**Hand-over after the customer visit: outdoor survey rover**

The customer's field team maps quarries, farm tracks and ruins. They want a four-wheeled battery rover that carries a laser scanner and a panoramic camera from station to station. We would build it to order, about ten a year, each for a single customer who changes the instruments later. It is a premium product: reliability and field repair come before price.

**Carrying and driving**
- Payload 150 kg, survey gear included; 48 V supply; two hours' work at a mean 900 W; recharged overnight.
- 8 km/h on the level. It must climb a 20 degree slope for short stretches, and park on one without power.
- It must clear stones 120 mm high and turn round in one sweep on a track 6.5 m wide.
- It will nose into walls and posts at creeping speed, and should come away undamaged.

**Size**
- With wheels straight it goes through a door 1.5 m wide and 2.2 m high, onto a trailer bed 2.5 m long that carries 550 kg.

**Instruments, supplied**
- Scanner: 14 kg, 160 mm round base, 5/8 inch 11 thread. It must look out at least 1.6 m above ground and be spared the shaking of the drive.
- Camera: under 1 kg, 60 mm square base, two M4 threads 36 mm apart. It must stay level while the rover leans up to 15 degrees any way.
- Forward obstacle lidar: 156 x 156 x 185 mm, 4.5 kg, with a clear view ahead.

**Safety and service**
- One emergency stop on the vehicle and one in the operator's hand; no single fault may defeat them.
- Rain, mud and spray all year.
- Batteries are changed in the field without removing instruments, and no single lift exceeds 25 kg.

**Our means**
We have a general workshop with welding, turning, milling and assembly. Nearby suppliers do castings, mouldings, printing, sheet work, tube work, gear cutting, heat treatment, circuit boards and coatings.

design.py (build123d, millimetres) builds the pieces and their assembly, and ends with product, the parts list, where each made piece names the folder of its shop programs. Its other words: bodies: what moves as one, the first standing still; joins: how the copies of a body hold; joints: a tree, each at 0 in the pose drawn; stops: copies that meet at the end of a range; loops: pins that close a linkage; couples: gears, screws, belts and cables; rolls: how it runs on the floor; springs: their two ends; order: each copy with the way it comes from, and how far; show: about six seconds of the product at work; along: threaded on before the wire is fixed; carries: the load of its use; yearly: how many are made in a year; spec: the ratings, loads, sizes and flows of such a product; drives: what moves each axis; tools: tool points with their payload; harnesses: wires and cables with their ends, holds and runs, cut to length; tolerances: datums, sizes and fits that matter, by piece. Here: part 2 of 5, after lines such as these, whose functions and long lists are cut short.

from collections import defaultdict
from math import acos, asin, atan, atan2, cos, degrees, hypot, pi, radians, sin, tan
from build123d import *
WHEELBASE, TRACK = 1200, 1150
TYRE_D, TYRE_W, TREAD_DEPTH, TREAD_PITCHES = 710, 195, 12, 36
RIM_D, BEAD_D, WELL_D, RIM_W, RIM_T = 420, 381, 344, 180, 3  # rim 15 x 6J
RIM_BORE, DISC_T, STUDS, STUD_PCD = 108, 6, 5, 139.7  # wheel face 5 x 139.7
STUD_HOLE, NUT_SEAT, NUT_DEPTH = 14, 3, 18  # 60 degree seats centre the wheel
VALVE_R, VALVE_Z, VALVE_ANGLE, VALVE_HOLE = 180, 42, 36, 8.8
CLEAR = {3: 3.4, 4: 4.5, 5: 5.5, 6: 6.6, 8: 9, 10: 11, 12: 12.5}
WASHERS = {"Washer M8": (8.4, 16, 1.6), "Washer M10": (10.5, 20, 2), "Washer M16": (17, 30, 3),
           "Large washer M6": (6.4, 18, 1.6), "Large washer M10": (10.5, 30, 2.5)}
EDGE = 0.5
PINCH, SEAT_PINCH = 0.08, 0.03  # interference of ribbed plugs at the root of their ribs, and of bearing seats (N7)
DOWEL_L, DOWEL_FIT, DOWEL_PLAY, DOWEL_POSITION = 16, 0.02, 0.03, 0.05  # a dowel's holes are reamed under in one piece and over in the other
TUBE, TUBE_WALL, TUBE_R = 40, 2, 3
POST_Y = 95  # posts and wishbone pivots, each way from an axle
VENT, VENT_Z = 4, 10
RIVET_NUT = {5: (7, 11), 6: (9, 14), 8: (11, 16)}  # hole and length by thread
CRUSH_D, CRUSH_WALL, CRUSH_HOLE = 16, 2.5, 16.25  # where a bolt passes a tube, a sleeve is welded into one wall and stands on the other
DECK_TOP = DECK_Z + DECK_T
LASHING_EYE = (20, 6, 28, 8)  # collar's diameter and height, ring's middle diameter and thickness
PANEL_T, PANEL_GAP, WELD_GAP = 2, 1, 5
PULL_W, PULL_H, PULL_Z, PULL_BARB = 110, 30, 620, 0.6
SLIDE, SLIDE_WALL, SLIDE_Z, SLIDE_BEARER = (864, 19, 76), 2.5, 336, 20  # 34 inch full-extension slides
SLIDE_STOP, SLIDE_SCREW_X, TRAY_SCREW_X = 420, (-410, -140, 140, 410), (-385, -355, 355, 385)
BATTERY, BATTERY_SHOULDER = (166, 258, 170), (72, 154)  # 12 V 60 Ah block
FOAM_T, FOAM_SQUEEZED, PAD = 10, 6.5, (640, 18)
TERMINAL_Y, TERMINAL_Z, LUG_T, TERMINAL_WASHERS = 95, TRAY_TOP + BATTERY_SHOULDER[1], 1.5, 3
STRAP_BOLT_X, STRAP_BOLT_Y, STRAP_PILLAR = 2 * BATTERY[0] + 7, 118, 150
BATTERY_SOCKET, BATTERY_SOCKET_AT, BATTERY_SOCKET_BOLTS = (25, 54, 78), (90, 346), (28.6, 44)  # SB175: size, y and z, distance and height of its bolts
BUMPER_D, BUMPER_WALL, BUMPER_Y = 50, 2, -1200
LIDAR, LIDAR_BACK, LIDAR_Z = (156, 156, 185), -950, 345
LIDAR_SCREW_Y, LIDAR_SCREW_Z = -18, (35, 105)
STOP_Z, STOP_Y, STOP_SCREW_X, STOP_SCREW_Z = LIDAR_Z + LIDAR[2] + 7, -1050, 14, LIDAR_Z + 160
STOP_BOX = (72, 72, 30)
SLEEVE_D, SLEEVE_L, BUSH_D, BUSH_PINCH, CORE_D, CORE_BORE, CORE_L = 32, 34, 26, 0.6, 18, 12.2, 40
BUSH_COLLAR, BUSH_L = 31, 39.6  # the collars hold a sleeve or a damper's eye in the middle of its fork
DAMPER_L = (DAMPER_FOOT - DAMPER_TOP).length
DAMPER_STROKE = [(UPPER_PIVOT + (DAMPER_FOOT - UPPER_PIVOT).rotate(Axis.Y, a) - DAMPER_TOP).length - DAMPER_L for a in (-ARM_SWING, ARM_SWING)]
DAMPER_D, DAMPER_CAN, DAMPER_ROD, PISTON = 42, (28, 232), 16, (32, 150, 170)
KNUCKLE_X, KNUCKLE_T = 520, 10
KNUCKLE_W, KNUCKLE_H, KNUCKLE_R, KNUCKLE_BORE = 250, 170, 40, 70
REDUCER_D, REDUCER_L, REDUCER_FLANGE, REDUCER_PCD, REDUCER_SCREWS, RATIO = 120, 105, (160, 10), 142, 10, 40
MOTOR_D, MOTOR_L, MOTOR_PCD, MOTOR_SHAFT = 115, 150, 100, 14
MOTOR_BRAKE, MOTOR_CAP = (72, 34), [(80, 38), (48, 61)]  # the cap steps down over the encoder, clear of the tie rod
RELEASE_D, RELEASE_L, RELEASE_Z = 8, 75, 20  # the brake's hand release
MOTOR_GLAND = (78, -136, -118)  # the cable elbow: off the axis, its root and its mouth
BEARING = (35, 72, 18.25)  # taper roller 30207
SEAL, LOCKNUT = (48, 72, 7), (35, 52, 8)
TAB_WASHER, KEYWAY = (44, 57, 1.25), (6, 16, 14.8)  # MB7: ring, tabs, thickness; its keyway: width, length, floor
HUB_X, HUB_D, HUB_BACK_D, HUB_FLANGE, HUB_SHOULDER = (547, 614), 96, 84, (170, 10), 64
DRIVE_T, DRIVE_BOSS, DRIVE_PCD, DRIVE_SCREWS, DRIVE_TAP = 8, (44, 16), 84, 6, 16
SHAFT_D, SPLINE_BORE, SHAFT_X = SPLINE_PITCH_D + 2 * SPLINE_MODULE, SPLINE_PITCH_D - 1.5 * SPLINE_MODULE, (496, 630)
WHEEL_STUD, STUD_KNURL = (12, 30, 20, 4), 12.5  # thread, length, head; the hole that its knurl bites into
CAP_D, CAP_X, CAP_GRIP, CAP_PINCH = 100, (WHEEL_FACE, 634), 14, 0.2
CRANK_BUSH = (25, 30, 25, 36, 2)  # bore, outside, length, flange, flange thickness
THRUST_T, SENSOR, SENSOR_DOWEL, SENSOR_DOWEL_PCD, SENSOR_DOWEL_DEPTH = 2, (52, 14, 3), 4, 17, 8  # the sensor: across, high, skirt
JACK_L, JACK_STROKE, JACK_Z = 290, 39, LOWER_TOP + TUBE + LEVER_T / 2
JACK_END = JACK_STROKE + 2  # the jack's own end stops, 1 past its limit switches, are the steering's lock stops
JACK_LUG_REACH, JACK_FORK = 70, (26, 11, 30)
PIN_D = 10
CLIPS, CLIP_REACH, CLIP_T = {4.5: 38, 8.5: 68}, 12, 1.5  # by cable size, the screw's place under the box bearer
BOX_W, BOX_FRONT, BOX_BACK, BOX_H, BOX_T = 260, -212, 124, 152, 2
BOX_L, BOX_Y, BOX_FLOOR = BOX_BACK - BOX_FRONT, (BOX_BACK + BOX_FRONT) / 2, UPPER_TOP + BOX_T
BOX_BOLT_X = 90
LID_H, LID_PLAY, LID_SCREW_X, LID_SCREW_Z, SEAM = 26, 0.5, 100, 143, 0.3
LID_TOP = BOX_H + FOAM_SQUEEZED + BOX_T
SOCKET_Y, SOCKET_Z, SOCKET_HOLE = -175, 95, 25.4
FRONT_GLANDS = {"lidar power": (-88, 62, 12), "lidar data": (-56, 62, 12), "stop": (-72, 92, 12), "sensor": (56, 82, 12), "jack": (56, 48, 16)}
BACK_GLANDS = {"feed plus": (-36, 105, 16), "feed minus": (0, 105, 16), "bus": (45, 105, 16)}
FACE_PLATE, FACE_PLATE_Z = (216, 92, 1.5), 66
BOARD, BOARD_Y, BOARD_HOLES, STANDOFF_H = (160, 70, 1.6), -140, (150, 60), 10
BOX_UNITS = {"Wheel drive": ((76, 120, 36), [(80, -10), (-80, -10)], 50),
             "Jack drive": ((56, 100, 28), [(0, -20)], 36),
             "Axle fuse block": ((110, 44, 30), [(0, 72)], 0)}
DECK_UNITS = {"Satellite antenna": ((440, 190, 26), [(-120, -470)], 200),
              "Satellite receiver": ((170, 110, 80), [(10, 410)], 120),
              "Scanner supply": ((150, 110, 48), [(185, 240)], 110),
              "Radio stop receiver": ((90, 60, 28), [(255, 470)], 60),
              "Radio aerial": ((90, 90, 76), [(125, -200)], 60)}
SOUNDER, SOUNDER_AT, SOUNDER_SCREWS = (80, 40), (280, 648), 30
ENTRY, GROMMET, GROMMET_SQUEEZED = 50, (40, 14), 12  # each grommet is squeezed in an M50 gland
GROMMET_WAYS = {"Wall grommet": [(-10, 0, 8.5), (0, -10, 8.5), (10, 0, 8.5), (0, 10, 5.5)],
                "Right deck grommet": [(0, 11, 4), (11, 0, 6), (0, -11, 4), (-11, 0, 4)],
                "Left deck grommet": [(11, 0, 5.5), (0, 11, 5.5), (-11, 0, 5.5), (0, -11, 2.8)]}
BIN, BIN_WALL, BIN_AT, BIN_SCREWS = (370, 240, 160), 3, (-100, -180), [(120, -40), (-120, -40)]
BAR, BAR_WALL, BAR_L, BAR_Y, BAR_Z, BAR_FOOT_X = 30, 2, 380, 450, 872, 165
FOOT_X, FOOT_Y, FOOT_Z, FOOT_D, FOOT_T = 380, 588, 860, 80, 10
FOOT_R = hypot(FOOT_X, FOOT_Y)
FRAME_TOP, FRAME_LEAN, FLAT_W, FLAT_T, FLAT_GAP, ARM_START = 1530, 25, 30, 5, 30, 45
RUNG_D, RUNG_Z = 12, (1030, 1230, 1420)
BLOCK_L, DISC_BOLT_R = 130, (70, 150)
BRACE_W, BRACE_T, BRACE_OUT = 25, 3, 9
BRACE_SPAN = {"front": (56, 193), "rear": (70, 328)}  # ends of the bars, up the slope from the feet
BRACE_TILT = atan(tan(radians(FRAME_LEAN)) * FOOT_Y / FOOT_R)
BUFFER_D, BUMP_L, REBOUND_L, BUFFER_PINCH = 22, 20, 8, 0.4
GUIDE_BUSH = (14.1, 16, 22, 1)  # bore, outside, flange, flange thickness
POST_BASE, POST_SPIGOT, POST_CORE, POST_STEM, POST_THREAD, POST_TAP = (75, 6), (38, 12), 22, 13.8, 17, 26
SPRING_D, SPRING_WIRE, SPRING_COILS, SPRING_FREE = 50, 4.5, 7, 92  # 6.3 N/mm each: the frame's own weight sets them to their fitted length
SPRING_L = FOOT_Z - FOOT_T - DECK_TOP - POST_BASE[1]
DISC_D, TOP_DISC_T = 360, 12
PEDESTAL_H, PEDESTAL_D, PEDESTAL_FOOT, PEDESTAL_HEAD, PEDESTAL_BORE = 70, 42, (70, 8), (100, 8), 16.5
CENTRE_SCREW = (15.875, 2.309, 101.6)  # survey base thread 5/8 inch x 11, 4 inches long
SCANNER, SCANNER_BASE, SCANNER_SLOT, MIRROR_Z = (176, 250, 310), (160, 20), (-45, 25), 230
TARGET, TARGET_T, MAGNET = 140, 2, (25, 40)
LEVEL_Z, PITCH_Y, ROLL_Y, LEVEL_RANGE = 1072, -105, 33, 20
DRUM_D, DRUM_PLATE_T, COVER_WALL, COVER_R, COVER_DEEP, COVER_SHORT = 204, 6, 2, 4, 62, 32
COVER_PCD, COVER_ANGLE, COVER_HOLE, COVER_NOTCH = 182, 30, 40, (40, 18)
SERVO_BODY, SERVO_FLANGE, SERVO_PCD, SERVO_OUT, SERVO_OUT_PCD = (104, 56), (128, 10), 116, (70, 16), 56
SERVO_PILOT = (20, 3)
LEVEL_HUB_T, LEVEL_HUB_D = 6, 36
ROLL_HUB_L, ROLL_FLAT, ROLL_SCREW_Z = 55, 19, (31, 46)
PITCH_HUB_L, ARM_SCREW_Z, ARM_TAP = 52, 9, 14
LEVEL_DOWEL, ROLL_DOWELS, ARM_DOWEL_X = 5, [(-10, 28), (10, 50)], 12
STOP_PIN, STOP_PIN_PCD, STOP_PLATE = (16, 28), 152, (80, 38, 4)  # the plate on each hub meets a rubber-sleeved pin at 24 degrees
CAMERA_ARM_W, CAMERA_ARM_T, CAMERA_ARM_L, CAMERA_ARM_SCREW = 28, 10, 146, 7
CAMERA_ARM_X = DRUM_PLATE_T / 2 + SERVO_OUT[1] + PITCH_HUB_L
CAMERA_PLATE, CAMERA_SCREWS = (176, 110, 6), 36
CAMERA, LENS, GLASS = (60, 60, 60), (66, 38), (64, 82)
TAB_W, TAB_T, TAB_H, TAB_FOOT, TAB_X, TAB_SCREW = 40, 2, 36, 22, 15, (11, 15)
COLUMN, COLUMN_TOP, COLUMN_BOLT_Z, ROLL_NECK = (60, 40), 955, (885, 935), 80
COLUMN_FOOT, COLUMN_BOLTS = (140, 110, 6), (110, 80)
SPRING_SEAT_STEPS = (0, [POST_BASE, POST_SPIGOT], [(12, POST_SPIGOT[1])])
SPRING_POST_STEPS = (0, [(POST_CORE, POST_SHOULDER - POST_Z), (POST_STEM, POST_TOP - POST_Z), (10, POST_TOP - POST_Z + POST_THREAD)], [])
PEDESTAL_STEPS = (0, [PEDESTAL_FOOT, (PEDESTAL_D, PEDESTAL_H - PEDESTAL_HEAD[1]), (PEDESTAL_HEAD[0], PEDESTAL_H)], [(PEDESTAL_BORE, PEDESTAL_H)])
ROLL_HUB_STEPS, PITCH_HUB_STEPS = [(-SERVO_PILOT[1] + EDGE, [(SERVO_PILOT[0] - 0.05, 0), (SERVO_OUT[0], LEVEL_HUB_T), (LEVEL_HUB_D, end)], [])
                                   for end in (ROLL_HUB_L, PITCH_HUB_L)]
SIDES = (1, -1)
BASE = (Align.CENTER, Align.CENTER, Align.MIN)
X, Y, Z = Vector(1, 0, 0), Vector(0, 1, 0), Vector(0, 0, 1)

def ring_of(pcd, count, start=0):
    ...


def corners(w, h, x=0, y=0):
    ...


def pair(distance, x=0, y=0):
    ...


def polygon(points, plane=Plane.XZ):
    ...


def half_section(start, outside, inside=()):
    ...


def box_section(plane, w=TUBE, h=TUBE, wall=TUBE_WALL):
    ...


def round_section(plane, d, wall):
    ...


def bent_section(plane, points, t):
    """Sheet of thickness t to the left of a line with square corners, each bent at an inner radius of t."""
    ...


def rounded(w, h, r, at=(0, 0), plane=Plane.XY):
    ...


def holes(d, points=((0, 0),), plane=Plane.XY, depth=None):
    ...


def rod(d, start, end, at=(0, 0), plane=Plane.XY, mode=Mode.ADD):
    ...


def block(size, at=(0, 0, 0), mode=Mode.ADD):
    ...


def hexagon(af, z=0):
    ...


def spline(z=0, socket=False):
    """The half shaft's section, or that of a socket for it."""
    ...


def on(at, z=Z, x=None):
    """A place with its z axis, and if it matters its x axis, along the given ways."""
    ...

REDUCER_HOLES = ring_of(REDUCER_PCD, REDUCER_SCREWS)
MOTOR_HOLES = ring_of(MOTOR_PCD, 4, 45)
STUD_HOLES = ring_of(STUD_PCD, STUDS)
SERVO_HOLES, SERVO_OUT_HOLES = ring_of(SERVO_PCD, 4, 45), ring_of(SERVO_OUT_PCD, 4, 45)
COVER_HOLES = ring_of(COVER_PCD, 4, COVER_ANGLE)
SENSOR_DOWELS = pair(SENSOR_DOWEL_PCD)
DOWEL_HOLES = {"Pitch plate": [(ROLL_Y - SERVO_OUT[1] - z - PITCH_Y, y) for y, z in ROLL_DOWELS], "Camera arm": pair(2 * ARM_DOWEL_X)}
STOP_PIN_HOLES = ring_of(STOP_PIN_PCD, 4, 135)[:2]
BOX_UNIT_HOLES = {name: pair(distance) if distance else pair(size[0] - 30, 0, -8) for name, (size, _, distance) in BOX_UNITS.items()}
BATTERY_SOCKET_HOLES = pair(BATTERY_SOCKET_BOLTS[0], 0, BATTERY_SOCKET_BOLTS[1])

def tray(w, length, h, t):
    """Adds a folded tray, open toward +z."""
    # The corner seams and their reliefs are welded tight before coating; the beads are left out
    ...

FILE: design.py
def make_axle_box():
    with BuildPart() as p:
        tray(BOX_W, BOX_L, BOX_H, BOX_T)
        holes(CLEAR[6] + 1, corners(2 * BOX_BOLT_X, 2 * POST_Y, 0, -BOX_Y))
        holes(4.2, corners(*BOARD_HOLES, 0, BOARD_Y - BOX_Y))  # M3 clinch standoffs
        holes(CLEAR[4], [(x + u, y + v - BOX_Y) for name, (_, places, _) in BOX_UNITS.items() for x, y in places for u, v in BOX_UNIT_HOLES[name]])
        holes(SOCKET_HOLE, [(SOCKET_Y - BOX_Y, SOCKET_Z)], Plane.YZ)
        holes(5.4, pair(2 * LID_SCREW_X, 0, LID_SCREW_Z), Plane.XZ)  # M4 clinch nuts
        for glands, s in ((FRONT_GLANDS, 1), (BACK_GLANDS, -1)):
            for x, z, thread in glands.values():
                holes(thread + 0.4, [(x, z)], Plane.XZ.offset(s * BOX_L / 2), 2 * BOX_T)
    return p.part


def make_box_face_plate():
    """Sealed onto the box's front, under the glands."""
    w, h, t = FACE_PLATE
    with BuildPart() as p:
        extrude(rounded(w, h, 20, (0, FACE_PLATE_Z)), t)
        for x, z, thread in FRONT_GLANDS.values():
            holes(thread + 0.4, [(x, z)])
    return p.part


def make_axle_box_lid():
    with BuildPart() as p:
        tray(BOX_W + 2 * (BOX_T + LID_PLAY), BOX_L + 2 * (BOX_T + LID_PLAY), LID_H, BOX_T)
        holes(CLEAR[4] + EDGE, pair(2 * LID_SCREW_X, 0, LID_TOP - LID_SCREW_Z), Plane.XZ)
    return p.part


def make_lid_gasket():
    """Drawn free; the box's rim sinks a third of the way into it."""
    with BuildPart() as p:
        extrude(rounded(BOX_W + 2 * LID_PLAY, BOX_L + 2 * LID_PLAY, 2), FOAM_T)
        extrude(rounded(BOX_W - 24, BOX_L - 24, 5), FOAM_T, mode=Mode.SUBTRACT)
    return p.part


def make_axle_board():
    with BuildPart() as p:
        Box(*BOARD, align=BASE)
        holes(3.2, corners(*BOARD_HOLES))
    return p.part


# ======================================================================== scanner frame
def leg_radius(z):
    """How far a leg's middle line lies from the frame's axis at height z."""
    return FOOT_R - (z - FOOT_Z) * tan(radians(FRAME_LEAN))


def make_leg_bar():
    half, top = FLAT_W / 2 / cos(radians(FRAME_LEAN)), FRAME_TOP - FOOT_Z
    with BuildPart() as p:
        with BuildSketch() as s:
            knee = (leg_radius(FRAME_TOP - FLAT_W) - half - FOOT_R, top - FLAT_W)
            Polygon((half, 0), (leg_radius(FRAME_TOP) + half - FOOT_R, top), (ARM_START - FOOT_R, top), (ARM_START - FOOT_R, top - FLAT_W), knee, (-half, 0), align=None)
            fillet(s.vertices().sort_by_distance(knee)[:2], FLAT_T)
        extrude(amount=FLAT_T)
    return p.part


def make_leg_rung():
    with BuildPart() as p:
        Cylinder(RUNG_D / 2, FLAT_GAP)
    return p.part


def make_leg_block():
    with BuildPart() as p:
        extrude(box_section(Plane.YZ, FLAT_GAP, FLAT_W), BLOCK_L)
        holes(CLEAR[8] + 1, [(r - ARM_START, 0) for r in DISC_BOLT_R])
        holes(CRUSH_HOLE, [(r - ARM_START, 0) for r in DISC_BOLT_R], Plane.XY.offset(FLAT_W / 2), 2 * TUBE_WALL)
    return p.part


def make_leg_foot():
    with BuildPart() as p:
        Cylinder(FOOT_D / 2, FOOT_T, align=BASE)
        holes(GUIDE_BUSH[1])
    return p.part


def brace(end, layer):
    """One bar of a cross, in the sloping plane of two legs: x across, y up the slope from the crossing."""
    low, high = BRACE_SPAN[end]
    inset = ((FLAT_GAP / 2 + FLAT_T) * FOOT_R - (BRACE_OUT + layer * BRACE_T) * cos(BRACE_TILT) * FOOT_X) / FOOT_Y
    half = lambda v: leg_radius(FOOT_Z + (v + (low + high) / 2) * cos(BRACE_TILT)) * FOOT_X / FOOT_R - inset
    rise = high - low
    with BuildPart() as p:
        with BuildSketch():
            Rectangle(4 * FOOT_X, BRACE_W, rotation=SIDES[layer] * degrees(atan2(rise / 2, half(0))))
            Polygon((-half(-rise), -rise), (half(-rise), -rise), (half(rise), rise), (-half(rise), rise), align=None, mode=Mode.INTERSECT)
        extrude(amount=BRACE_T)
        holes(CLEAR[6])
    return p.part


def make_front_inner_brace():
    return brace("front", 0)


def make_front_outer_brace():
    return brace("front", 1)


def make_rear_inner_brace():
    return brace("rear", 0)


def make_rear_outer_brace():
    return brace("rear", 1)


def make_spring_seat():
    with BuildPart() as p:
        revolve(half_section(*SPRING_SEAT_STEPS), Axis.Z)
    return p.part


def make_spring_post():
    """Guides a foot; one buffer stands on its shoulder, and the other lies under its nut."""
    with BuildPart() as p:
        revolve(half_section(*SPRING_POST_STEPS), Axis.Z)
        holes(10, depth=POST_TAP)
    return p.part


def make_frame_spring():
    # The room that the coils take
    with BuildPart() as p:
        extrude(round_section(Plane.XY, SPRING_D, SPRING_WIRE), SPRING_L)
    return p.part


LEG_WAYS = [Vector(x, y).normalized() for x, y in corners(2 * FOOT_X, 2 * FOOT_Y)]
DISC_HOLES = [(way.X * r, way.Y * r) for way in LEG_WAYS for r in DISC_BOLT_R]


def make_top_disc():
    with BuildPart() as p:
        Cylinder(DISC_D / 2, TOP_DISC_T, align=BASE)
        holes(PEDESTAL_BORE)
        holes(8, DISC_HOLES)
    return p.part


def make_pedestal():
    with BuildPart() as p:
        revolve(half_section(*PEDESTAL_STEPS), Axis.Z)
    return p.part


def make_target():
    with BuildPart() as p:
        extrude(rounded(TARGET, TARGET, 2), TARGET_T)
    return p.part


# ======================================================================== levelling unit
def make_column():
    start = DECK_TOP + COLUMN_FOOT[2]
    with BuildPart() as p:
        extrude(box_section(Plane.XY, *COLUMN), COLUMN_TOP - start)
        holes(CLEAR[8], [(0, z - start) for z in COLUMN_BOLT_Z], Plane.XZ)
        holes(CRUSH_HOLE, [(0, z - start) for z in COLUMN_BOLT_Z], Plane.XZ.offset(-COLUMN[1] / 2), 2 * TUBE_WALL)
        holes(VENT, [(0, VENT_Z)], Plane.XZ)
    return p.part


def make_column_foot():
    with BuildPart() as p:
        extrude(rounded(*COLUMN_FOOT[:2], 10), COLUMN_FOOT[2])
        holes(CLEAR[8], corners(*COLUMN_BOLTS))
    return p.part


def drum_plate():
    """Adds the disc that carries an actuator and a cover on each side."""
    rod(DRUM_D, 0, DRUM_PLATE_T)
    holes(SERVO_BODY[0] + 0.4)
    holes(5, SERVO_HOLES)
    holes(8, STOP_PIN_HOLES)
    holes(4, COVER_HOLES + ring_of(COVER_PCD, 4, -COVER_ANGLE))


def make_roll_plate():
    low, high = COLUMN_BOLT_Z[0] - 15 - LEVEL_Z, -SERVO_FLANGE[0] / 2
    with BuildPart() as p:
        extrude(rounded(ROLL_NECK, high - low, 5, (0, (low + high) / 2)), DRUM_PLATE_T)
        drum_plate()
        holes(CLEAR[8], [(0, z - LEVEL_Z) for z in COLUMN_BOLT_Z])
    return p.part


def make_pitch_plate():
    with BuildPart() as p:
        drum_plate()
        holes(CLEAR[6], [(ROLL_Y - SERVO_OUT[1] - z - PITCH_Y, 0) for z in ROLL_SCREW_Z])
        holes(LEVEL_DOWEL + DOWEL_PLAY, DOWEL_HOLES["Pitch plate"])
    return p.part


def make_roll_hub():
    with BuildPart() as p:
        revolve(half_section(*ROLL_HUB_STEPS), Axis.Z)
        block((LEVEL_HUB_D, LEVEL_HUB_D, ROLL_HUB_L), ((DRUM_PLATE_T - LEVEL_HUB_D) / 2, 0, ROLL_FLAT), Mode.SUBTRACT)
        holes(CLEAR[5], SERVO_OUT_HOLES)
        holes(6, [(0, z) for z in ROLL_SCREW_Z], Plane.YZ)
        holes(LEVEL_DOWEL - DOWEL_FIT, ROLL_DOWELS, Plane.YZ)
    return p.part


def make_pitch_hub():
    with BuildPart() as p:
        revolve(half_section(*PITCH_HUB_STEPS), Axis.Z)
        holes(CLEAR[5], SERVO_OUT_HOLES)
        holes(6, [(0, s * ARM_SCREW_Z) for s in SIDES], Plane.XY.offset(PITCH_HUB_L), ARM_TAP)
        holes(LEVEL_DOWEL - DOWEL_FIT, pair(2 * ARM_DOWEL_X), Plane.XY.offset(PITCH_HUB_L), DOWEL_L / 2 + 2)
    return p.part


def make_stop_plate():
    reach, w, t = STOP_PLATE
    with BuildPart() as p:
        rod(SERVO_OUT[0], 0, t)
        extrude(rounded(reach, w, 3, (-reach / 2, 0)), t)
        holes(LEVEL_HUB_D + 1)
        holes(CLEAR[5], SERVO_OUT_HOLES)
    return p.part


def make_camera_arm():
    with BuildPart() as p:
        with BuildSketch():
            Circle(LEVEL_HUB_D / 2)
            Rectangle(CAMERA_ARM_W, CAMERA_ARM_L, align=(Align.CENTER, Align.MIN))
        extrude(amount=CAMERA_ARM_T)
        holes(CLEAR[6], [(0, s * ARM_SCREW_Z) for s in SIDES])
        holes(LEVEL_DOWEL + DOWEL_PLAY, DOWEL_HOLES["Camera arm"])
        holes(5, pair(2 * CAMERA_ARM_SCREW, 0, CAMERA_ARM_T / 2), Plane.XZ.offset(-CAMERA_ARM_L), ARM_TAP)
    return p.part


def make_camera_plate():
    w, length, t = CAMERA_PLATE
    with BuildPart() as p:
        extrude(rounded(w, length, 8), t)
        holes(CLEAR[5], [(CAMERA_ARM_X + CAMERA_ARM_T / 2, s * CAMERA_ARM_SCREW) for s in SIDES])
        holes(CLEAR[4], pair(CAMERA_SCREWS))
        holes(4, pair(2 * TAB_SCREW[0], TAB_X, TAB_SCREW[1] - length / 2))
    return p.part


def make_target_tab():
    with BuildPart() as p:
        extrude(bent_section(Plane.YZ, [(0, TAB_H), (0, 0), (TAB_FOOT, 0)], TAB_T), TAB_W / 2, both=True)
        holes(CLEAR[4], pair(2 * TAB_SCREW[0], 0, TAB_SCREW[1]))
    return p.part


def drum_cover(depth):
    """Its notch lets the roll hub in, or drains the drum where it points down."""
    with BuildPart() as p:
        Cylinder(DRUM_D / 2, depth, align=BASE)
        fillet(p.edges().sort_by(Axis.Z)[-1], COVER_R + COVER_WALL)
        offset(amount=-COVER_WALL, openings=p.faces().sort_by(Axis.Z)[0])
        holes(CLEAR[4] + EDGE, COVER_HOLES)
        holes(COVER_HOLE)
        if depth == COVER_DEEP:
            block((COVER_NOTCH[0], COVER_NOTCH[0], COVER_NOTCH[1]), (0, -DRUM_D / 2, 0), Mode.SUBTRACT)
    return p.part


def make_drum_cover():
    return drum_cover(COVER_DEEP)


def make_short_drum_cover():
    return drum_cover(COVER_SHORT)


# ======================================================================== bought: wheel and drive
def make_tyre():
    r, half, bead, flange = TYRE_D / 2, TYRE_W / 2, (BEAD_D - 1) / 2, RIM_W / 2 - 14
    floor = r - TREAD_DEPTH
    with BuildPart() as lugs:
        tread = Plane.YZ.offset(r - 62)
        for s in SIDES:  # one pitch: a shoulder lug and a hooked block on each side
            for shape in ([(-8, 57), (12, 53), (35, 60), (36, 110), (-5, 110)], [(-22, 10), (-4, 3), (24, 4), (20, 22), (27, 42), (6, 37), (-19, 46), (-14, 26)]):
                extrude(polygon([(s * u, s * v) for u, v in shape], tread), 70, dir=X)
        crown = [(r + 1, 50), (r - 2, 52), (r - 10, 80), (r - 28, 97), (r - 46, half), (r - 52, half - 12)]
        extrude(polygon([(u, -v) for u, v in crown[::-1]] + crown), half, both=True, mode=Mode.INTERSECT)
        Cylinder(r, TYRE_W, rotation=(0, 0, 180), mode=Mode.INTERSECT)
    air = [(bead - 5, flange - 10), (RIM_D / 2, flange - 10), (r - 110, half - 14), (r - 60, half - 11), (floor - 16, 76), (floor - 9, 45)]
    with BuildPart() as p:
        with BuildSketch(Plane.XZ):
            with BuildLine():
                Polyline((bead, 0), (bead, flange), (RIM_D / 2 + 1, flange))
                ThreePointArc((RIM_D / 2 + 1, flange), (r - 80, half), (floor - 11, 86))
                Polyline((floor - 11, 86), (floor - 3, 70), (floor, 48), (floor, 0))
                mirror(about=Plane.XZ)
            make_face()
        revolve(axis=Axis.Z)
        with PolarLocations(0, TREAD_PITCHES):
            add(lugs.part)
        revolve(polygon([(u, -v) for u, v in air] + air[::-1]), Axis.Z, mode=Mode.SUBTRACT)
    return p.part


def seat_radius(z):
    return STUD_HOLE / 2 + (z + NUT_SEAT) * tan(radians(30))


def make_rim():
    bead, well, lip, half = BEAD_D / 2, WELL_D / 2, RIM_D / 2, RIM_W / 2
    outer = [(well, VALVE_Z - RIM_T), (bead - 3, VALVE_Z - RIM_T), (bead, VALVE_Z + 4), (bead, half - 14), (lip - 4, half - 14), (lip, half - 9), (lip, half)]
    inner = [(lip - RIM_T, half), (lip - 7, half - 10), (bead, half - 11), (bead - RIM_T, half - 15), (bead - RIM_T, VALVE_Z + 4), (bead - 5, VALVE_Z), (well - 1, VALVE_Z), (well - RIM_T, VALVE_Z - 4)]
    edge = outer + inner
    dish = [(RIM_BORE / 2, 0), (88, 0), (104, 14), (130, 22), (well - 12, 23), (well - 8, 27), (well - 1, 27)]
    with BuildPart() as p:
        revolve(polygon([(r, z - DISC_T / 2) for r, z in dish] + [(r, z + DISC_T / 2) for r, z in dish[::-1]]), Axis.Z)
        with BuildSketch() as windows:
            with PolarLocations(142, 8):
                RegularPolygon(27, 3, rotation=180)
            fillet(windows.vertices(), 4)
        extrude(amount=half, mode=Mode.SUBTRACT)
        revolve(polygon(edge + [(r, -z) for r, z in edge[::-1]]), Axis.Z)
        with Locations(*[(x, y, DISC_T / 2) for x, y in STUD_HOLES]):
            CounterSinkHole(STUD_HOLE / 2, seat_radius(0), DISC_T, 60)
        holes(VALVE_HOLE, ring_of(2 * VALVE_R, 1, VALVE_ANGLE), Plane.XY.offset(VALVE_Z), 2 * RIM_T)
    return p.part


def make_valve():
    with BuildPart() as p:
        revolve(half_section(-RIM_T - 2, [(VALVE_HOLE + 0.4, 0), (11, 14), (7, 26), (9, 36)]), Axis.Z)
    return p.part


def make_hub_cap():
    """Driven onto the hub as far as its flange, and passed by the wheel's bore: it seals the hub and keeps the half shaft in."""
    length = CAP_X[1] - CAP_X[0]
    with BuildPart() as p:
        Cylinder(CAP_D / 2, length, align=BASE)
        fillet(p.edges().sort_by(Axis.Z)[-1], 9)
        holes(HUB_D - CAP_PINCH, depth=CAP_GRIP)
        rod(HUB_D + 1, CAP_GRIP, SHAFT_X[1] - CAP_X[0] - 1, mode=Mode.SUBTRACT)
        holes(DRIVE_PCD, depth=SHAFT_X[1] - CAP_X[0] + 0.8)
    return p.part


def make_wheel_stud():
    d, length, head, t = WHEEL_STUD
    with BuildPart() as p:
        revolve(half_section(-length, [(d, -8), (STUD_KNURL + PINCH, 0), (head, t)]), Axis.Z)
    return p.part


def plain_ring(bore, d, width):
    with BuildPart() as p:
        Cylinder(d / 2, width, align=BASE)
        holes(bore)
    return p.part


def make_bearing_cone():
    # Inner ring, rollers and cage as one
    bore, _, width = BEARING
    with BuildPart() as p:
        revolve(polygon([(bore / 2, 1), (bore / 2 + 1, 0), (26, 0), (32.5, 3), (29, width - 1.25), (bore / 2, width - 1.25)]), Axis.Z)
    return p.part


def make_bearing_cup():
    _, d, width = BEARING
    with BuildPart() as p:
        revolve(polygon([(32.5, 3.25), (d / 2, 3.25), (d / 2, width - 1), (d / 2 - 1, width), (28.8, width)]), Axis.Z)
    return p.part


def make_hub_seal():
    return plain_ring(*SEAL)


def make_locknut():
    bore, d, width = LOCKNUT
    with BuildPart() as p:
        revolve(half_section(0, [(d - 8, 2), (d, width)], [(bore, width)]), Axis.Z)
        with PolarLocations(d / 2, 4):
            Box(4, 5, width, align=BASE, mode=Mode.SUBTRACT)
    return p.part


def make_tab_washer():
    """Its tongue lies in the spindle's keyway, and one of its tabs is bent into a slot of the nut."""
    ring, tabs, t = TAB_WASHER
    slot = LOCKNUT[1] / 2 - 1.8
    with BuildPart() as p:
        rod(ring, 0, t)
        with PolarLocations(ring / 2, 12, 180 + 360 / 13, 360 * 12 / 13):
            Box(tabs - ring, 4.8, t, align=BASE)
        block((2 * (slot - ring / 2), 4.8, t), (-ring / 2, 0, 0))
        block((t, 4.8, 6), (-slot - t / 2, 0, 0))
        holes(LOCKNUT[0] + 0.2)
        block((4, KEYWAY[0] - 0.2, t), (KEYWAY[2] + 2.2, 0, 0))
    return p.part


def make_reducer_case():
    with BuildPart() as p:
        revolve(half_section(-REDUCER_L, [(REDUCER_D, -62), (REDUCER_D - 3, -58), (REDUCER_D, -REDUCER_FLANGE[1]), (REDUCER_FLANGE[0], 0), (KNUCKLE_BORE - 0.05, 4)],
                             [(60.1, 4 - REDUCER_L), (30.1, -60), (90.1, -20), (45.1, 4)]), Axis.Z)
        holes(CLEAR[8], REDUCER_HOLES)
        holes(6, MOTOR_HOLES, Plane.XY.offset(-REDUCER_L), 14)
    return p.part


def make_reducer_carrier():
    with BuildPart() as p:
        revolve(half_section(-59.9, [(90, -20.1), (45, 3)]), Axis.Z)
        extrude(spline(SHAFT_X[0] - KNUCKLE_X, socket=True), REDUCER_L, dir=Z, mode=Mode.SUBTRACT)
    return p.part


def flatted(d, z):
    with BuildSketch(Plane.XY.offset(z)) as s:
        Circle(d / 2)
        with Locations((d - 1.5, 0)):
            Rectangle(d, d, mode=Mode.SUBTRACT)
    return s.sketch


def make_reducer_sun():
    with BuildPart() as p:
        rod(30, 4 - REDUCER_L, -60.1)
        extrude(flatted(MOTOR_SHAFT, -REDUCER_L), 32, mode=Mode.SUBTRACT)
    return p.part


def make_motor_stator():
    off, root, mouth = MOTOR_GLAND
    with BuildPart() as p:
        revolve(half_section(-MOTOR_L, [(MOTOR_D, -106), (MOTOR_D - 2, -16), (MOTOR_D, 0), (60, 3)],
                             [(MOTOR_SHAFT + 0.05, -135), (72, -15), (MOTOR_SHAFT + 0.05, 3)]), Axis.Z)
        rod(26, MOTOR_D / 2 - 4, off + 12, (0, root), Plane.YZ)
        rod(22, root, mouth, (off, 0))
        holes(CLEAR[6], MOTOR_HOLES)
    return p.part


def make_motor_rotor():
    with BuildPart() as p:
        revolve(half_section(-MOTOR_L - 54, [(8, -MOTOR_L - 34), (MOTOR_SHAFT, -134.8), (44, -112), (70, -15.2), (MOTOR_SHAFT, 4)]), Axis.Z)
        extrude(flatted(MOTOR_SHAFT, 3), 27)
    return p.part


def make_motor_brake():
    return plain_ring(MOTOR_SHAFT + 0.4, *MOTOR_BRAKE)


def make_motor_encoder():
    return plain_ring(8.2, 40, 22)


def make_motor_cap():
    with BuildPart() as p:
        for d, length in MOTOR_CAP:
            Cylinder(d / 2, length, align=BASE)
            fillet(p.edges().sort_by(Axis.Z)[-1], 4)
        for d, length in MOTOR_CAP:
            holes(d - 5, depth=length - 3)
        holes(RELEASE_D, [(0, RELEASE_Z)], Plane.YZ.offset(MOTOR_CAP[0][0] / 2), 5)
    return p.part

def make_brake_lever():
    """Latches the brake off, so that the rover can be pushed or towed without power."""
    with BuildPart() as p:
        rod(RELEASE_D, MOTOR_BRAKE[0] / 2, RELEASE_L, (0, RELEASE_Z), Plane.YZ)
        rod(2 * RELEASE_D, RELEASE_L - 25, RELEASE_L, (0, RELEASE_Z), Plane.YZ)
        fillet(p.edges().sort_by(Axis.X)[-1], 4)
    return p.part


# ======================================================================== bought: suspension and steering
def ball_housing(ball, head, back, shank, reach, **_):
    with BuildPart() as p:
        rod(head, -back, 0.3 * ball)
        chamfer(p.edges().sort_by(Axis.Z)[0], 2)
        rod(shank, -reach, 0, plane=Plane.YZ)
        rod(head, 0.3 * ball, ball, mode=Mode.SUBTRACT)
        Sphere(ball / 2 + 0.05, mode=Mode.SUBTRACT)
    return p.part


def ball_stud(ball, stand, stud, length, **_):
    """The ball with its rubber boot, collar and threaded stud."""
    with BuildPart() as p:
        Sphere(ball / 2)
        revolve(polygon([(0, 0), (0.3 * ball, 0), (0.3 * ball, ball / 2), (0.6 * ball, 0.6 * ball), (0.6 * ball, stand - 4), (stud - 1, stand - 2),
                         (stud - 1, stand), (stud / 2, stand), (stud / 2, stand + length), (0, stand + length)]), Axis.Z)
    return p.part


def make_pivot_bush():
    with BuildPart() as p:
        revolve(half_section(-BUSH_L / 2, [(BUSH_COLLAR, -SLEEVE_L / 2), (BUSH_D + BUSH_PINCH, SLEEVE_L / 2), (BUSH_COLLAR, BUSH_L / 2)],
                             [(CORE_D + 0.05, BUSH_L / 2)]), Axis.Z)
    return p.part


def make_pivot_core():
    with BuildPart() as p:
        Cylinder(CORE_D / 2, CORE_L)
        holes(CORE_BORE)
    return p.part


def make_damper_body():
    bore, top, bottom = PISTON
    with BuildPart() as p:
        revolve(half_section(DAMPER_CAN[0], [(DAMPER_D, DAMPER_CAN[1] - 14), (DAMPER_D - 8, DAMPER_CAN[1])]), Axis.Z)
        rod(DAMPER_ROD + 4, 0, DAMPER_CAN[0])
        rod(SLEEVE_D, -SLEEVE_L / 2, SLEEVE_L / 2, plane=Plane.XZ)
        holes(BUSH_D, plane=Plane.XZ)
        rod(bore + 0.1, top + DAMPER_STROKE[0], bottom + DAMPER_STROKE[1], mode=Mode.SUBTRACT)
        rod(DAMPER_ROD + 0.1, bottom, DAMPER_CAN[1], mode=Mode.SUBTRACT)
    return p.part


def make_damper_rod():
    with BuildPart() as p:
        rod(*PISTON)
        rod(DAMPER_ROD, PISTON[2], DAMPER_L)
        rod(SLEEVE_D, -SLEEVE_L / 2, SLEEVE_L / 2, (0, DAMPER_L), Plane.XZ)
        holes(BUSH_D, [(0, DAMPER_L)], Plane.XZ)
    return p.part


def make_crank_bush():
    bore, d, length, flange, t = CRANK_BUSH
    with BuildPart() as p:
        revolve(half_section(t - length, [(d, 0), (flange, t)], [(bore, t)]), Axis.Z)
    return p.part


def make_guide_bush():
    bore, d, flange, t = GUIDE_BUSH
    with BuildPart() as p:
        rod(flange, -t, 0)
        rod(d + PINCH, 0, FOOT_T - t)
        holes(bore)
    return p.part


def jack_fork(z):
    """Cuts the slot and pin hole of a clevis round z."""
    block((2 * JACK_FORK[0], JACK_FORK[1], 2 * JACK_FORK[2]), (0, 0, z - JACK_FORK[2]), Mode.SUBTRACT)
    holes(PIN_D + 0.1, [(0, z)], Plane.XZ)


def make_jack_body():
    """Along z from its rear pin: gear case, tube, and the motor beside the tube."""
    with BuildPart() as p:
        block((JACK_FORK[0], JACK_FORK[0], 44), (0, 0, -13))
        extrude(rounded(58, 116, 26, (0, 30), Plane.XY.offset(30)), 42)
        rod(44, 72, 208)
        rod(56, 72, 190, (0, 58))
        rod(34.1, 120 - JACK_END, 150 + JACK_END, mode=Mode.SUBTRACT)
        rod(25.1, 150, 208, mode=Mode.SUBTRACT)
        jack_fork(0)
    return p.part


def make_jack_rod():
    with BuildPart() as p:
        rod(34, 120, 150)
        rod(25, 150, JACK_L - 36)
        block((JACK_FORK[0], JACK_FORK[0], 50), (0, 0, JACK_L - 37))
        jack_fork(JACK_L)
    return p.part


def make_clevis_pin():
    with BuildPart() as p:
        rod(16, 0, 3)
        rod(PIN_D, -JACK_FORK[0] - 0.2, 0)
        rod(8, -JACK_FORK[0] - 2, 0)
        rod(PIN_D, -JACK_FORK[0] - 4, -JACK_FORK[0] - 1.25)
    return p.part


def make_e_clip():
    with BuildPart() as p:
        Cylinder(8, 1, align=BASE)
        holes(8)
        block((10, 7, 1), (5, 0, 0), Mode.SUBTRACT)
    return p.part


def make_steering_sensor():
    """Its skirt reaches past the thrust washer, down to the magnet ring."""
    d, h, skirt = SENSOR
    with BuildPart() as p:
        revolve(half_section(-skirt, [(d, h)], [(CRANK_BUSH[3] + 2, 0), (CLEAR[8], h)]), Axis.Z)
        block((14, 16, 12), (28, 0, 0))
        holes(SENSOR_DOWEL + 0.1, SENSOR_DOWELS, depth=SENSOR_DOWEL_DEPTH)
    return p.part


# ======================================================================== bought: electrics and instruments
def screw_head(at, face):
    """Cuts the outline and the socket of a sunk screw into a case."""
    rod(7, -2, 0, at, face, Mode.SUBTRACT)
    rod(5.5, -2, -EDGE, at, face)
    rod(2.5, -2, 0, at, face, Mode.SUBTRACT)


def cased_unit(size, points, lid=0):
    """Adds a case with two M4 holes beneath it and, lid below its top, the seam of its cover."""
    w, length, h = size
    extrude(rounded(w, length, 4), h - lid - 1 if lid else h)
    if lid:
        extrude(rounded(w - 2, length - 2, 3), h)
        extrude(rounded(w, length, 4, plane=Plane.XY.offset(h - lid)), lid)
    holes(4, points, depth=9)


def plain_unit(size, points, lid=0):
    with BuildPart() as p:
        cased_unit(size, points, lid)
    return p.part


def finned_unit(size, points):
    w, length, h = size
    with BuildPart() as p:
        cased_unit(size, points)
        with Locations((0, 0, h)), GridLocations(10, 1, w // 10 - 1, 1):
            Box(5, length / 3, 12, mode=Mode.SUBTRACT)
    return p.part


def make_battery():
    w, length, h = BATTERY
    with BuildPart() as p:
        Box(w, length, h, align=BASE)
        chamfer(p.edges(), 4)
        for s in SIDES:
            block((w, length, h), (0, s * (BATTERY_SHOULDER[0] + length / 2), BATTERY_SHOULDER[1]), Mode.SUBTRACT)
        holes(6, [(0, s * TERMINAL_Y) for s in SIDES], Plane.XY.offset(BATTERY_SHOULDER[1]), 14)
    return p.part


def make_terminal_bolt():
    with BuildPart() as p:
        rod(6, TERMINAL_WASHERS - 16, 0)
        rod(12, 0, TERMINAL_WASHERS)
        extrude(hexagon(HEX_HEAD[6][0], TERMINAL_WASHERS), HEX_HEAD[6][1])
    return p.part


def make_terminal_boot():
    """Grips the bolt's head, and covers the lug along x."""
    with BuildPart() as p:
        extrude(rounded(40, 24, 8, (8, 0)), 15)
        fillet(p.edges().group_by(Axis.Z)[-1], 3)
        block((30, 14, 13), (23, 0, 0), Mode.SUBTRACT)
        rod(19, 0, LUG_T + TERMINAL_WASHERS, mode=Mode.SUBTRACT)
        extrude(hexagon(HEX_HEAD[6][0] - BUFFER_PINCH), 10, mode=Mode.SUBTRACT)
    return p.part


def make_battery_socket():
    t, w, h = BATTERY_SOCKET
    with BuildPart() as p:
        extrude(rounded(t, w, 3), h)
        holes(CLEAR[6], BATTERY_SOCKET_HOLES, Plane.YZ)
    return p.part


def slide_channel(s):
    """Adds a slide's outer (s = -1) or inner channel, with the lug that ends its half of the travel."""
    length, t, h = SLIDE
    web, edge = t / 2 - SLIDE_WALL, h / 2 - SLIDE_WALL
    half = [(t / 2, h / 2), (EDGE, h / 2), (EDGE, h / 2 - 10), (SLIDE_WALL, h / 2 - 10), (SLIDE_WALL, edge), (web, edge)]
    extrude(polygon([(s * y, z) for y, z in half] + [(s * y, -z) for y, z in half[::-1]], Plane.YZ), length / 2, both=True)
    block((8, 3, 6), (-s * SLIDE_STOP, s * (web - 1.5), 15))


def make_slide_outer():
    with BuildPart() as p:
        slide_channel(-1)
        holes(CLEAR[6], [(x, 0) for x in SLIDE_SCREW_X], Plane.XZ)
    return p.part


def make_slide_middle():
    # With its balls and cages as one
    length, t, h = SLIDE
    with BuildPart() as p:
        Box(length, t - 2 * SLIDE_WALL - 0.2, h - 2 * SLIDE_WALL - 0.2)
        for s in SIDES:
            block((length, 2 * SLIDE_WALL + 0.2, 20.4), (0, 0, s * h / 2 - 10.2), Mode.SUBTRACT)
            block((length, t - SLIDE_WALL, 16), (0, s * t / 2, -8), Mode.SUBTRACT)
            block((length / 2 + 8.2, 12, 8), (s * (length / 4 - SLIDE_STOP), s * t / 2, 14), Mode.SUBTRACT)
        holes(13, [(x, 0) for x in SLIDE_SCREW_X], Plane.XZ)
    return p.part


def make_slide_inner():
    length, t, _ = SLIDE
    with BuildPart() as p:
        slide_channel(1)
        block((28, 2, 20), (length / 2 + 4, t / 2 - 1.5, -10))  # the lock's thumb lever
        for x in TRAY_SCREW_X:
            rod(11, -t / 2, -1.5, (x, 0), Plane.XZ)
        holes(6, [(x, 0) for x in TRAY_SCREW_X], Plane.XZ)
        holes(13, [(x, 0) for x in SLIDE_SCREW_X], Plane.XZ)
    return p.part


def make_isolator():
    with BuildPart() as p:
        revolve(half_section(-45, [(56, 0), (25, 20)]), Axis.Z)
        rod(14, 20, 30)
        extrude(rounded(23, 20, 6, (0, 38), Plane.XZ), 4, both=True)
    return p.part


def make_charge_socket():
    with BuildPart() as p:
        revolve(half_section(-20, [(25, 0), (38, 4), (32, 24)]), Axis.Z)
    return p.part


def make_reset_button():
    with BuildPart() as p:
        revolve(half_section(-30, [(25, 0), (30, 3), (19, 5)]), Axis.Z)
    return p.part


def make_sounder():
    d, length = SOUNDER
    with BuildPart() as p:
        rod(d, -length / 2, length / 2, (0, d / 2 + 2), Plane.XZ)
        fillet(p.edges().filter_by(GeomType.CIRCLE), 8)
        cased_unit((SOUNDER_SCREWS + 14, length / 2, 14), pair(SOUNDER_SCREWS))
    return p.part


def make_lidar():
    """Origin under the middle of its back."""
    w, depth, h = LIDAR
    plan = [(w / 2, 0), (-w / 2, 0), (-w / 2, 14 - depth), (14 - w / 2, -depth), (w / 2 - 14, -depth), (w / 2, 14 - depth)]
    with BuildPart() as p:
        extrude(polygon(plan, Plane.XY), h, dir=Z)
        chamfer(p.edges().group_by(Axis.Z)[-1], 3)
        extrude(rounded(2 * depth, 98, 10, (-depth - 40, 63), Plane.YZ), w, both=True, mode=Mode.SUBTRACT)
        block((48, 24, 24), (0, -depth, h - 24), Mode.SUBTRACT)  # recess of the status lamps
        for s in SIDES:
            extrude(rounded(42, 44, 4, (s * 54, -23), Plane.XY.offset(h - 3)), 19)  # plug boxes
            holes(6, [(LIDAR_SCREW_Y, z) for z in LIDAR_SCREW_Z], Plane.YZ.offset(s * w / 2), 12)
            for y, z in ((-12, h + 6), (-34, h + 6), (-60, h - 20)):
                screw_head((s * y, z), Plane((s * (w / 2 - 3 * (z > h)), 0, 0), Y * s, X * s))
        holes(6, pair(2 * STOP_SCREW_X, 0, STOP_SCREW_Z - LIDAR_Z), Plane.XZ, 12)
    return p.part


def make_lidar_window():
    with BuildPart() as p:
        with Locations((0, -72, 14)):
            Cone(62, 74, 98, align=BASE)
        split(bisect_by=Plane.XZ.offset(50))
    return p.part


def make_stop_box():
    with BuildPart() as p:
        cased_unit(STOP_BOX, pair(2 * STOP_SCREW_X), 12)
        chamfer(p.edges().group_by(Axis.Z)[-1], 3)
    return p.part


def make_stop_button():
    with BuildPart() as p:
        revolve(polygon([(0, 0), (14, 0), (14, 7), (29, 7), (30, 12), (24, 17), (12, 20), (0, 21)]), Axis.Z)
    return p.part


def make_motor_socket():
    with BuildPart() as p:
        extrude(rounded(38, 38, 4), 4)
        rod(25, -16, 0)
        rod(30, 4, 26)
    return p.part


def make_motor_plug():
    with BuildPart() as p:
        revolve(half_section(0, [(36, 22), (30, 44), (24, 68)]), Axis.Z)
        extrude(hexagon(27, 48), 12)
        holes(30, depth=14)
    return p.part


def gland(thread, af, length, bore):
    """Drawn tightened on its cable."""
    with BuildPart() as p:
        extrude(hexagon(af), 3.5)
        revolve(polygon([(0, -8), (thread / 2, -8), (thread / 2, 0), (0.4 * af, 0), (0.4 * af, 5.5), (0.56 * af, 5.5), (0.56 * af, length - 6), (0.4 * af, length), (0, length)]), Axis.Z)
        holes(bore)
    return p.part


def make_blanking_plug():
    with BuildPart() as p:
        extrude(hexagon(15), 3.5)
        rod(12, -8, 0)
    return p.part


def make_entry_gland():
    with BuildPart() as p:
        revolve(half_section(-12, [(ENTRY, GROMMET_SQUEEZED)], [(GROMMET[0] - 6, 0), (GROMMET[0], GROMMET_SQUEEZED)]), Axis.Z)
        extrude(hexagon(ENTRY + 7), 3)
        rod(GROMMET[0], 0, 3, mode=Mode.SUBTRACT)
    return p.part


def make_entry_cap():
    with BuildPart() as p:
        extrude(hexagon(ENTRY + 7, 4), GROMMET_SQUEEZED - 1)
        holes(ENTRY, depth=GROMMET_SQUEEZED)
        holes(GROMMET[0] - 6)
    return p.part


def grommet(name):
    # A slit leads from each way to the rim, so that it goes on after the cables; the slits are drawn shut
    with BuildPart() as p:
        revolve(half_section(0, [GROMMET]), Axis.Z)
        for x, y, d in GROMMET_WAYS[name]:
            holes(d, [(x, y)])
    return p.part


def make_hooded_vent():
    """Open toward -y, which points down."""
    with BuildPart() as p:
        revolve(half_section(-12, [(ENTRY, 0), (ENTRY + 12, 30)]), Axis.Z)
        rod(ENTRY - 8, -12, 27, mode=Mode.SUBTRACT)
        block((ENTRY - 8, ENTRY, 23), (0, -ENTRY / 2, 4), Mode.SUBTRACT)
    return p.part


def cable_clip(d):
    centre = (CLIP_REACH, d / 2 + CLIP_T)
    with BuildPart() as p:
        block((1.5 * CLIP_REACH, CLIP_REACH, CLIP_T), (CLIP_REACH / 4, 0, 0))
        rod(d + 2 * CLIP_T, -CLIP_REACH / 2, CLIP_REACH / 2, centre, Plane.XZ)
        holes(d, [centre], Plane.XZ)
        holes(CLEAR[5])
    return p.part


def make_door_pull():
    with BuildPart() as p:
        extrude(rounded(PULL_W + 10, PULL_H + 10, 8), 2)
        extrude(rounded(PULL_W, PULL_H, 5), -16)
        for s in SIDES:
            barb = [(PULL_H / 2, -PANEL_T), (PULL_H / 2 + PULL_BARB, -PANEL_T), (PULL_H / 2, -PANEL_T - 4)]
            extrude(polygon([(s * y, z) for y, z in barb], Plane.YZ), PULL_W / 6, both=True)
        extrude(rounded(PULL_W - 4, PULL_H - 4, 3, plane=Plane.XY.offset(-14)), 16, mode=Mode.SUBTRACT)
    return p.part


def make_bumper_plug():
    with BuildPart() as p:
        revolve(half_section(-16, [(BUMPER_D - 2 * BUMPER_WALL + PINCH, 0), (BUMPER_D, 5)]), Axis.Z)
        rod(BUMPER_D - 10, -16, 0, mode=Mode.SUBTRACT)
    return p.part


def make_bar_cap():
    with BuildPart() as p:
        extrude(rounded(BAR, BAR, TUBE_R), 22)
        extrude(rounded(BAR - 2 * BAR_WALL + PINCH, BAR - 2 * BAR_WALL + PINCH, TUBE_R), -12)
        extrude(rounded(BAR - 9, BAR - 9, 1, plane=Plane.XY.offset(-12)), 31, mode=Mode.SUBTRACT)
    return p.part


def make_bar_foot():
    with BuildPart() as p:
        revolve(polygon([(0, 0), (24, 0), (24, 40), (12, 56), (5, 56), (5, BAR_Z - DECK_TOP + 30), (0, BAR_Z - DECK_TOP + 30)]), Axis.Z)
        holes(6, depth=14)
    return p.part


def make_satellite_antenna():
    (w, length, h), _, distance = DECK_UNITS["Satellite antenna"]
    with BuildPart() as p:
        for z, share in ((0, 0.95), (8, 1), (14, 0.96), (h, 0.55)):
            with BuildSketch(Plane.XY.offset(z)):
                RectangleRounded(share * w, share * length, share * length * 0.4)
        loft(ruled=True)
        with BuildSketch(Plane.XZ):
            with BuildLine():
                Polyline((0, h + 24), (0, h), (58, h))
                RadiusArc((0, h + 24), (58, h), 83)
            make_face()
        revolve(axis=Axis.Z)
        holes(4, pair(distance), depth=9)
    return p.part


def make_radio_aerial():
    (d, _, h), _, distance = DECK_UNITS["Radio aerial"]
    with BuildPart() as p:
        revolve(half_section(0, [(d, 12), (11, h)]), Axis.Z)
        holes(4, pair(distance), depth=9)
    return p.part


def make_bin():
    w, length, h = BIN
    with BuildPart() as p:
        for wall, mode in ((0, Mode.ADD), (BIN_WALL, Mode.SUBTRACT)):
            loft([rounded(w - less - 2 * wall, length - less - 2 * wall, 22 - wall, plane=Plane.XY.offset(z)) for z, less in ((wall, 30), (h, 10))], mode=mode)
            if mode == Mode.ADD:
                extrude(rounded(w, length, 27, plane=Plane.XY.offset(h - 14)), 14)
                for x, _ in pair(w / 3):
                    block((8, length - 8, h - 20), (x, 0, 10))
        holes(CLEAR[6], BIN_SCREWS)
    return p.part


def make_scanner_base():
    d, h = SCANNER_BASE
    with BuildPart() as p:
        revolve(half_section(0, [(d - 40, 5), (d, h), (60, h + 20), (80, h + 40)]), Axis.Z)
        holes(CENTRE_SCREW[0], depth=18)
    return p.part


def make_scanner_head():
    w, length, h = SCANNER
    with BuildPart() as p:
        Box(w, length, h, align=BASE)
        fillet(p.edges(), 5)
        gap, middle = SCANNER_SLOT[1] - SCANNER_SLOT[0], sum(SCANNER_SLOT) / 2
        saddle = [(-w, 0), (16 - w / 2, 0), (16 - w / 2, 130), (-30, 165), (30, 165), (w / 2 - 16, 130), (w / 2 - 16, 0), (w, 0), (w, h), (-w, h)]
        extrude(polygon(saddle, Plane.XZ.offset(-middle)), gap / 2, both=True, mode=Mode.SUBTRACT)
        extrude(rounded(86, 42, 2, (0, 72), Plane.XZ.offset(length / 2)), -3, mode=Mode.SUBTRACT)  # display
        extrude(rounded(120, 24, 2, (0, 32), Plane.XZ.offset(length / 2)), -1, mode=Mode.SUBTRACT)  # keypad
        for at in pair(112, 0, 11):
            screw_head(at, Plane.XZ.offset(length / 2))
        rod(10, 0, 2, (SCANNER_SLOT[1] + 30, 255), Plane.YZ.offset(w / 2))  # laser warning lamp
        for z in (25, 65, 105):
            rod(18, -16, -6, (middle, z), Plane.YZ.offset(w / 2))  # capped sockets
        rod(60.1, 0, 20, mode=Mode.SUBTRACT)
        rod(80.1, 18.9, 39.05, mode=Mode.SUBTRACT)
        rod(30.1, -SCANNER_SLOT[1] - 30, 0, (0, MIRROR_Z), Plane.XZ, Mode.SUBTRACT)
        rod(44.1, -SCANNER_SLOT[1] - 60.1, -SCANNER_SLOT[1] - 19.9, (0, MIRROR_Z), Plane.XZ, Mode.SUBTRACT)
    return p.part


def make_scanner_display():
    with BuildPart() as p:
        extrude(rounded(86, 42, 2), 2)
    return p.part


def make_scanner_mirror():
    with BuildPart() as p:
        revolve(half_section(-60, [(44, -20), (30, 1), (56, 66)]), Axis.Z)
        split(bisect_by=Plane((0, 0, 38), z_dir=(0, -1, -1)))
    return p.part


def make_servo_case():
    with BuildPart() as p:
        revolve(half_section(-DRUM_PLATE_T - COVER_DEEP, [(COVER_HOLE - 2, -SERVO_BODY[1]), (SERVO_BODY[0], 0), SERVO_FLANGE, (90, 14)]), Axis.Z)
        rod(SERVO_OUT[0] + 0.1, 0, 14, mode=Mode.SUBTRACT)
        rod(84.1, -30.1, 4.1, mode=Mode.SUBTRACT)
        holes(CLEAR[5], SERVO_HOLES)
    return p.part


def make_servo_output():
    face = Plane.XY.offset(SERVO_OUT[1])
    with BuildPart() as p:
        revolve(half_section(-30, [(84, 4), SERVO_OUT]), Axis.Z)
        holes(SERVO_PILOT[0], plane=face, depth=SERVO_PILOT[1])
        holes(5, SERVO_OUT_HOLES, face, 12)
    return p.part


def make_stop_pin():
    with BuildPart() as p:
        revolve(half_section(-DRUM_PLATE_T, [(8, 0), STOP_PIN]), Axis.Z)
        extrude(hexagon(5, STOP_PIN[1] - 4), 4, mode=Mode.SUBTRACT)
    return p.part


def make_camera():
    with BuildPart() as p:
        cased_unit(CAMERA, pair(CAMERA_SCREWS))
        revolve(half_section(CAMERA[2], [(40, CAMERA[2] + 24), (LENS[0], CAMERA[2] + LENS[1])]), Axis.Z)
    return p.part


def make_camera_mirror():
    with BuildPart() as p:
        revolve(polygon([(0, -70), (1.5, -70), (2, -24), (14, -18), (29, 0), (LENS[0] / 2, 0), (LENS[0] / 2, 5), (7, 7), (6, 20), (0, 20)]), Axis.Z)
    return p.part


def make_magnet_base():
    with BuildPart() as p:
        revolve(half_section(0, [(MAGNET[0], 10), (10, MAGNET[1] - 4), (MAGNET[0] + 15, MAGNET[1])]), Axis.Z)
    return p.part


# ======================================================================== standard fasteners
CAP_HEAD = {3: 5.5, 4: 7, 5: 8.5, 6: 10, 8: 13, 10: 16, 12: 18}
BUTTON_HEAD = {4: 7.6, 5: 9.5, 6: 10.5, 8: 14}
HEX_HEAD = {6: (10, 4), 8: (13, 5.3), 10: (16, 6.4), 12: (18, 7.5), CENTRE_SCREW[0]: (23.8, 10)}


def cap_screw(d, length):
    with BuildPart() as p:
        rod(d, -length, 0)
        rod(CAP_HEAD[d], 0, d)
        extrude(hexagon(0.8 * d, d / 2), d, mode=Mode.SUBTRACT)
    return p.part


def button_screw(d, length):
    r, h = BUTTON_HEAD[d] / 2, 0.55 * d
    with BuildPart() as p:
        revolve(polygon([(0, -length), (d / 2, -length), (d / 2, 0), (r, 0), (r, 0.2 * h), (0.8 * r, 0.65 * h), (0.42 * r, h), (0, h)]), Axis.Z)
        extrude(hexagon(0.6 * d, h / 3), h, mode=Mode.SUBTRACT)
    return p.part


def hex_bolt(d, length):
    with BuildPart() as p:
        rod(d, -length, 0)
        extrude(hexagon(HEX_HEAD[d][0]), HEX_HEAD[d][1])
    return p.part


def nut(d, af, h, top=0):
    with BuildPart() as p:
        extrude(hexagon(af), h)
        if top:
            rod(0.9 * af, h, top)
        holes(d)
    return p.part


def make_wheel_nut():
    with BuildPart() as p:
        revolve(polygon([(0, -NUT_SEAT), (seat_radius(-NUT_SEAT), -NUT_SEAT), (seat_radius(1), 1), (seat_radius(1), 24), (0, 24)]), Axis.Z)
        fillet(p.edges().sort_by(Axis.Z)[-1], 8)
        extrude(hexagon(19, 1), 12)
        holes(12, depth=NUT_DEPTH)
    return p.part


def make_lashing_eye():
    """Holds the deck down, and a strap for what is carried on it."""
    collar, h, ring, t = LASHING_EYE
    with BuildPart() as p:
        rod(8, -20, 0)
        rod(collar, 0, h)
        with Locations((0, 0, (ring + t) / 2 + 1)):
            Torus(ring / 2, t / 2, rotation=(90, 0, 0))
    return p.part


def pillar(length):
    with BuildPart() as p:
        extrude(hexagon(7), length)
        rod(4, -DRUM_PLATE_T, 0)
        holes(4, plane=Plane.XY.offset(length), depth=10)
    return p.part


def rivet_nut(d):
    # Its flush head and the fold that grips behind the wall are left out
    with BuildPart() as p:
        rod(RIVET_NUT[d][0], -RIVET_NUT[d][1], 0)
        holes(d)
    return p.part


def dowel(d):
    with BuildPart() as p:
        revolve(half_section(0, [(d, DOWEL_L)]), Axis.Z)
    return p.part


def make_clinch_stud():
    with BuildPart() as p:
        rod(6, 0, 15)
    return p.part


def make_strap_pillar():
    with BuildPart() as p:
        extrude(hexagon(10), STRAP_PILLAR)
        for z in (0, STRAP_PILLAR):
            holes(6, plane=Plane.XY.offset(z), depth=20)
    return p.part


def make_clinch_nut():
    with BuildPart() as p:
        rod(7.9, 0, 2)
        rod(5.4, -0.9, 0)
        holes(4)
    return p.part


# ======================================================================== putting it together
PLACES, BODIES = defaultdict(list), defaultdict(list)
ORDER, JOINS, JOINTS, LOOPS, STOPS, COUPLES, DRIVES, SPRINGS, WHEELS = ([] for _ in range(9))
AXLES = {"front": Pos(0, -WHEELBASE / 2), "rear": Rot(0, 0, 180) * Pos(0, -WHEELBASE / 2)}
CORNERS = [(f"{end} {'left' if (s > 0) == (end == 'front') else 'right'}", end, s) for end in AXLES for s in SIDES]


def point(frame, *p):
    return (frame * Pos(Vector(*p))).position


def way(frame, v):
    return point(frame, v) - frame.position


def listed(v):
    return [round(c, 4) + 0.0 for c in v]


def copy(piece, place, body="chassis", **joins):
    """Notes one more copy of a piece, and how it is joined (weld=[copies], press=[copies], ...)."""
    PLACES[piece].append(place)
    name = f"{piece}-{len(PLACES[piece])}"
    BODIES[body].append(name)
    JOINS.extend([name, other, kind] for kind, others in joins.items() for other in others)
    return name


def nearest(piece, frame, at=(0, 0, 0)):
    return f"{piece}-{1 + min(range(len(PLACES[piece])), key=lambda k: (PLACES[piece][k].position - point(frame, at)).length)}"


def put(steps, names, *moves, **words):
    """One step of the order; the moves lead from the place outward."""
    step = {"put": [names] if isinstance(names, str) else names, **words}
    if len(moves) == 1:
        step |= {"from": listed(moves[0].normalized()), "travel": round(moves[0].length)}
    elif moves:
        step["path"] = [listed(m) for m in moves]
    steps.append(step)
    return names


def fit(steps, piece, place, *moves, body="chassis", **joins):
    return put(steps, copy(piece, place, body, **joins), *moves)


def group(steps, name, *moves):
    """Steps that are done aside; what they build then goes in as one."""
    aside = []
    steps.append({"group": name, "steps": aside})
    put(steps, "@" + name, *moves)
    return aside


def screws(steps, piece, face, points=((0, 0),), body="chassis", **joins):
    """Fasteners at points of a face, each put in along the face's z."""
    size = piece.partition(",")[0].rpartition(" M")[2]
    length = float(size.partition("x")[2] or 0) if " M" in piece else 0
    return put(steps, [copy(piece, face * Pos(*p), body, **joins) for p in points], way(face, Z) * (length + 25))


def bolts(steps, bolt, grip, face, points=((0, 0),), body="chassis", washer=None):
    screws(steps, bolt, face, points, body)
    if washer:
        beneath(steps, washer, face, -grip, points, body)
        grip += WASHERS[washer][2]
    screws(steps, "Lock nut M" + bolt.rpartition(" M")[2].partition("x")[0], face * on((0, 0, -grip), -Z), [(u, -v) for u, v in points], body)


def beneath(steps, piece, frame, z, points, body="chassis"):
    screws(steps, piece, frame * on((0, 0, z), -Z), [(u, -v) for u, v in points], body)


def joint(name, kind, parent, child, frame, at, axis, **words):
    JOINTS.append({"name": name, "type": kind, "on": parent, "moves": child, "at": listed(point(frame, at)), "axis": listed(way(frame, axis)), **words})


def loop(a, b, frame, at, axis, **words):
    LOOPS.append({"between": [a, b], "at": listed(point(frame, at)), "axis": listed(way(frame, axis)), **words})


def corner_frame(end, s):
    """x points out along the wheel's axis, and the axle's own nose lies toward -s y."""
    return AXLES[end] * Rot(0, 0, 90 - 90 * s)
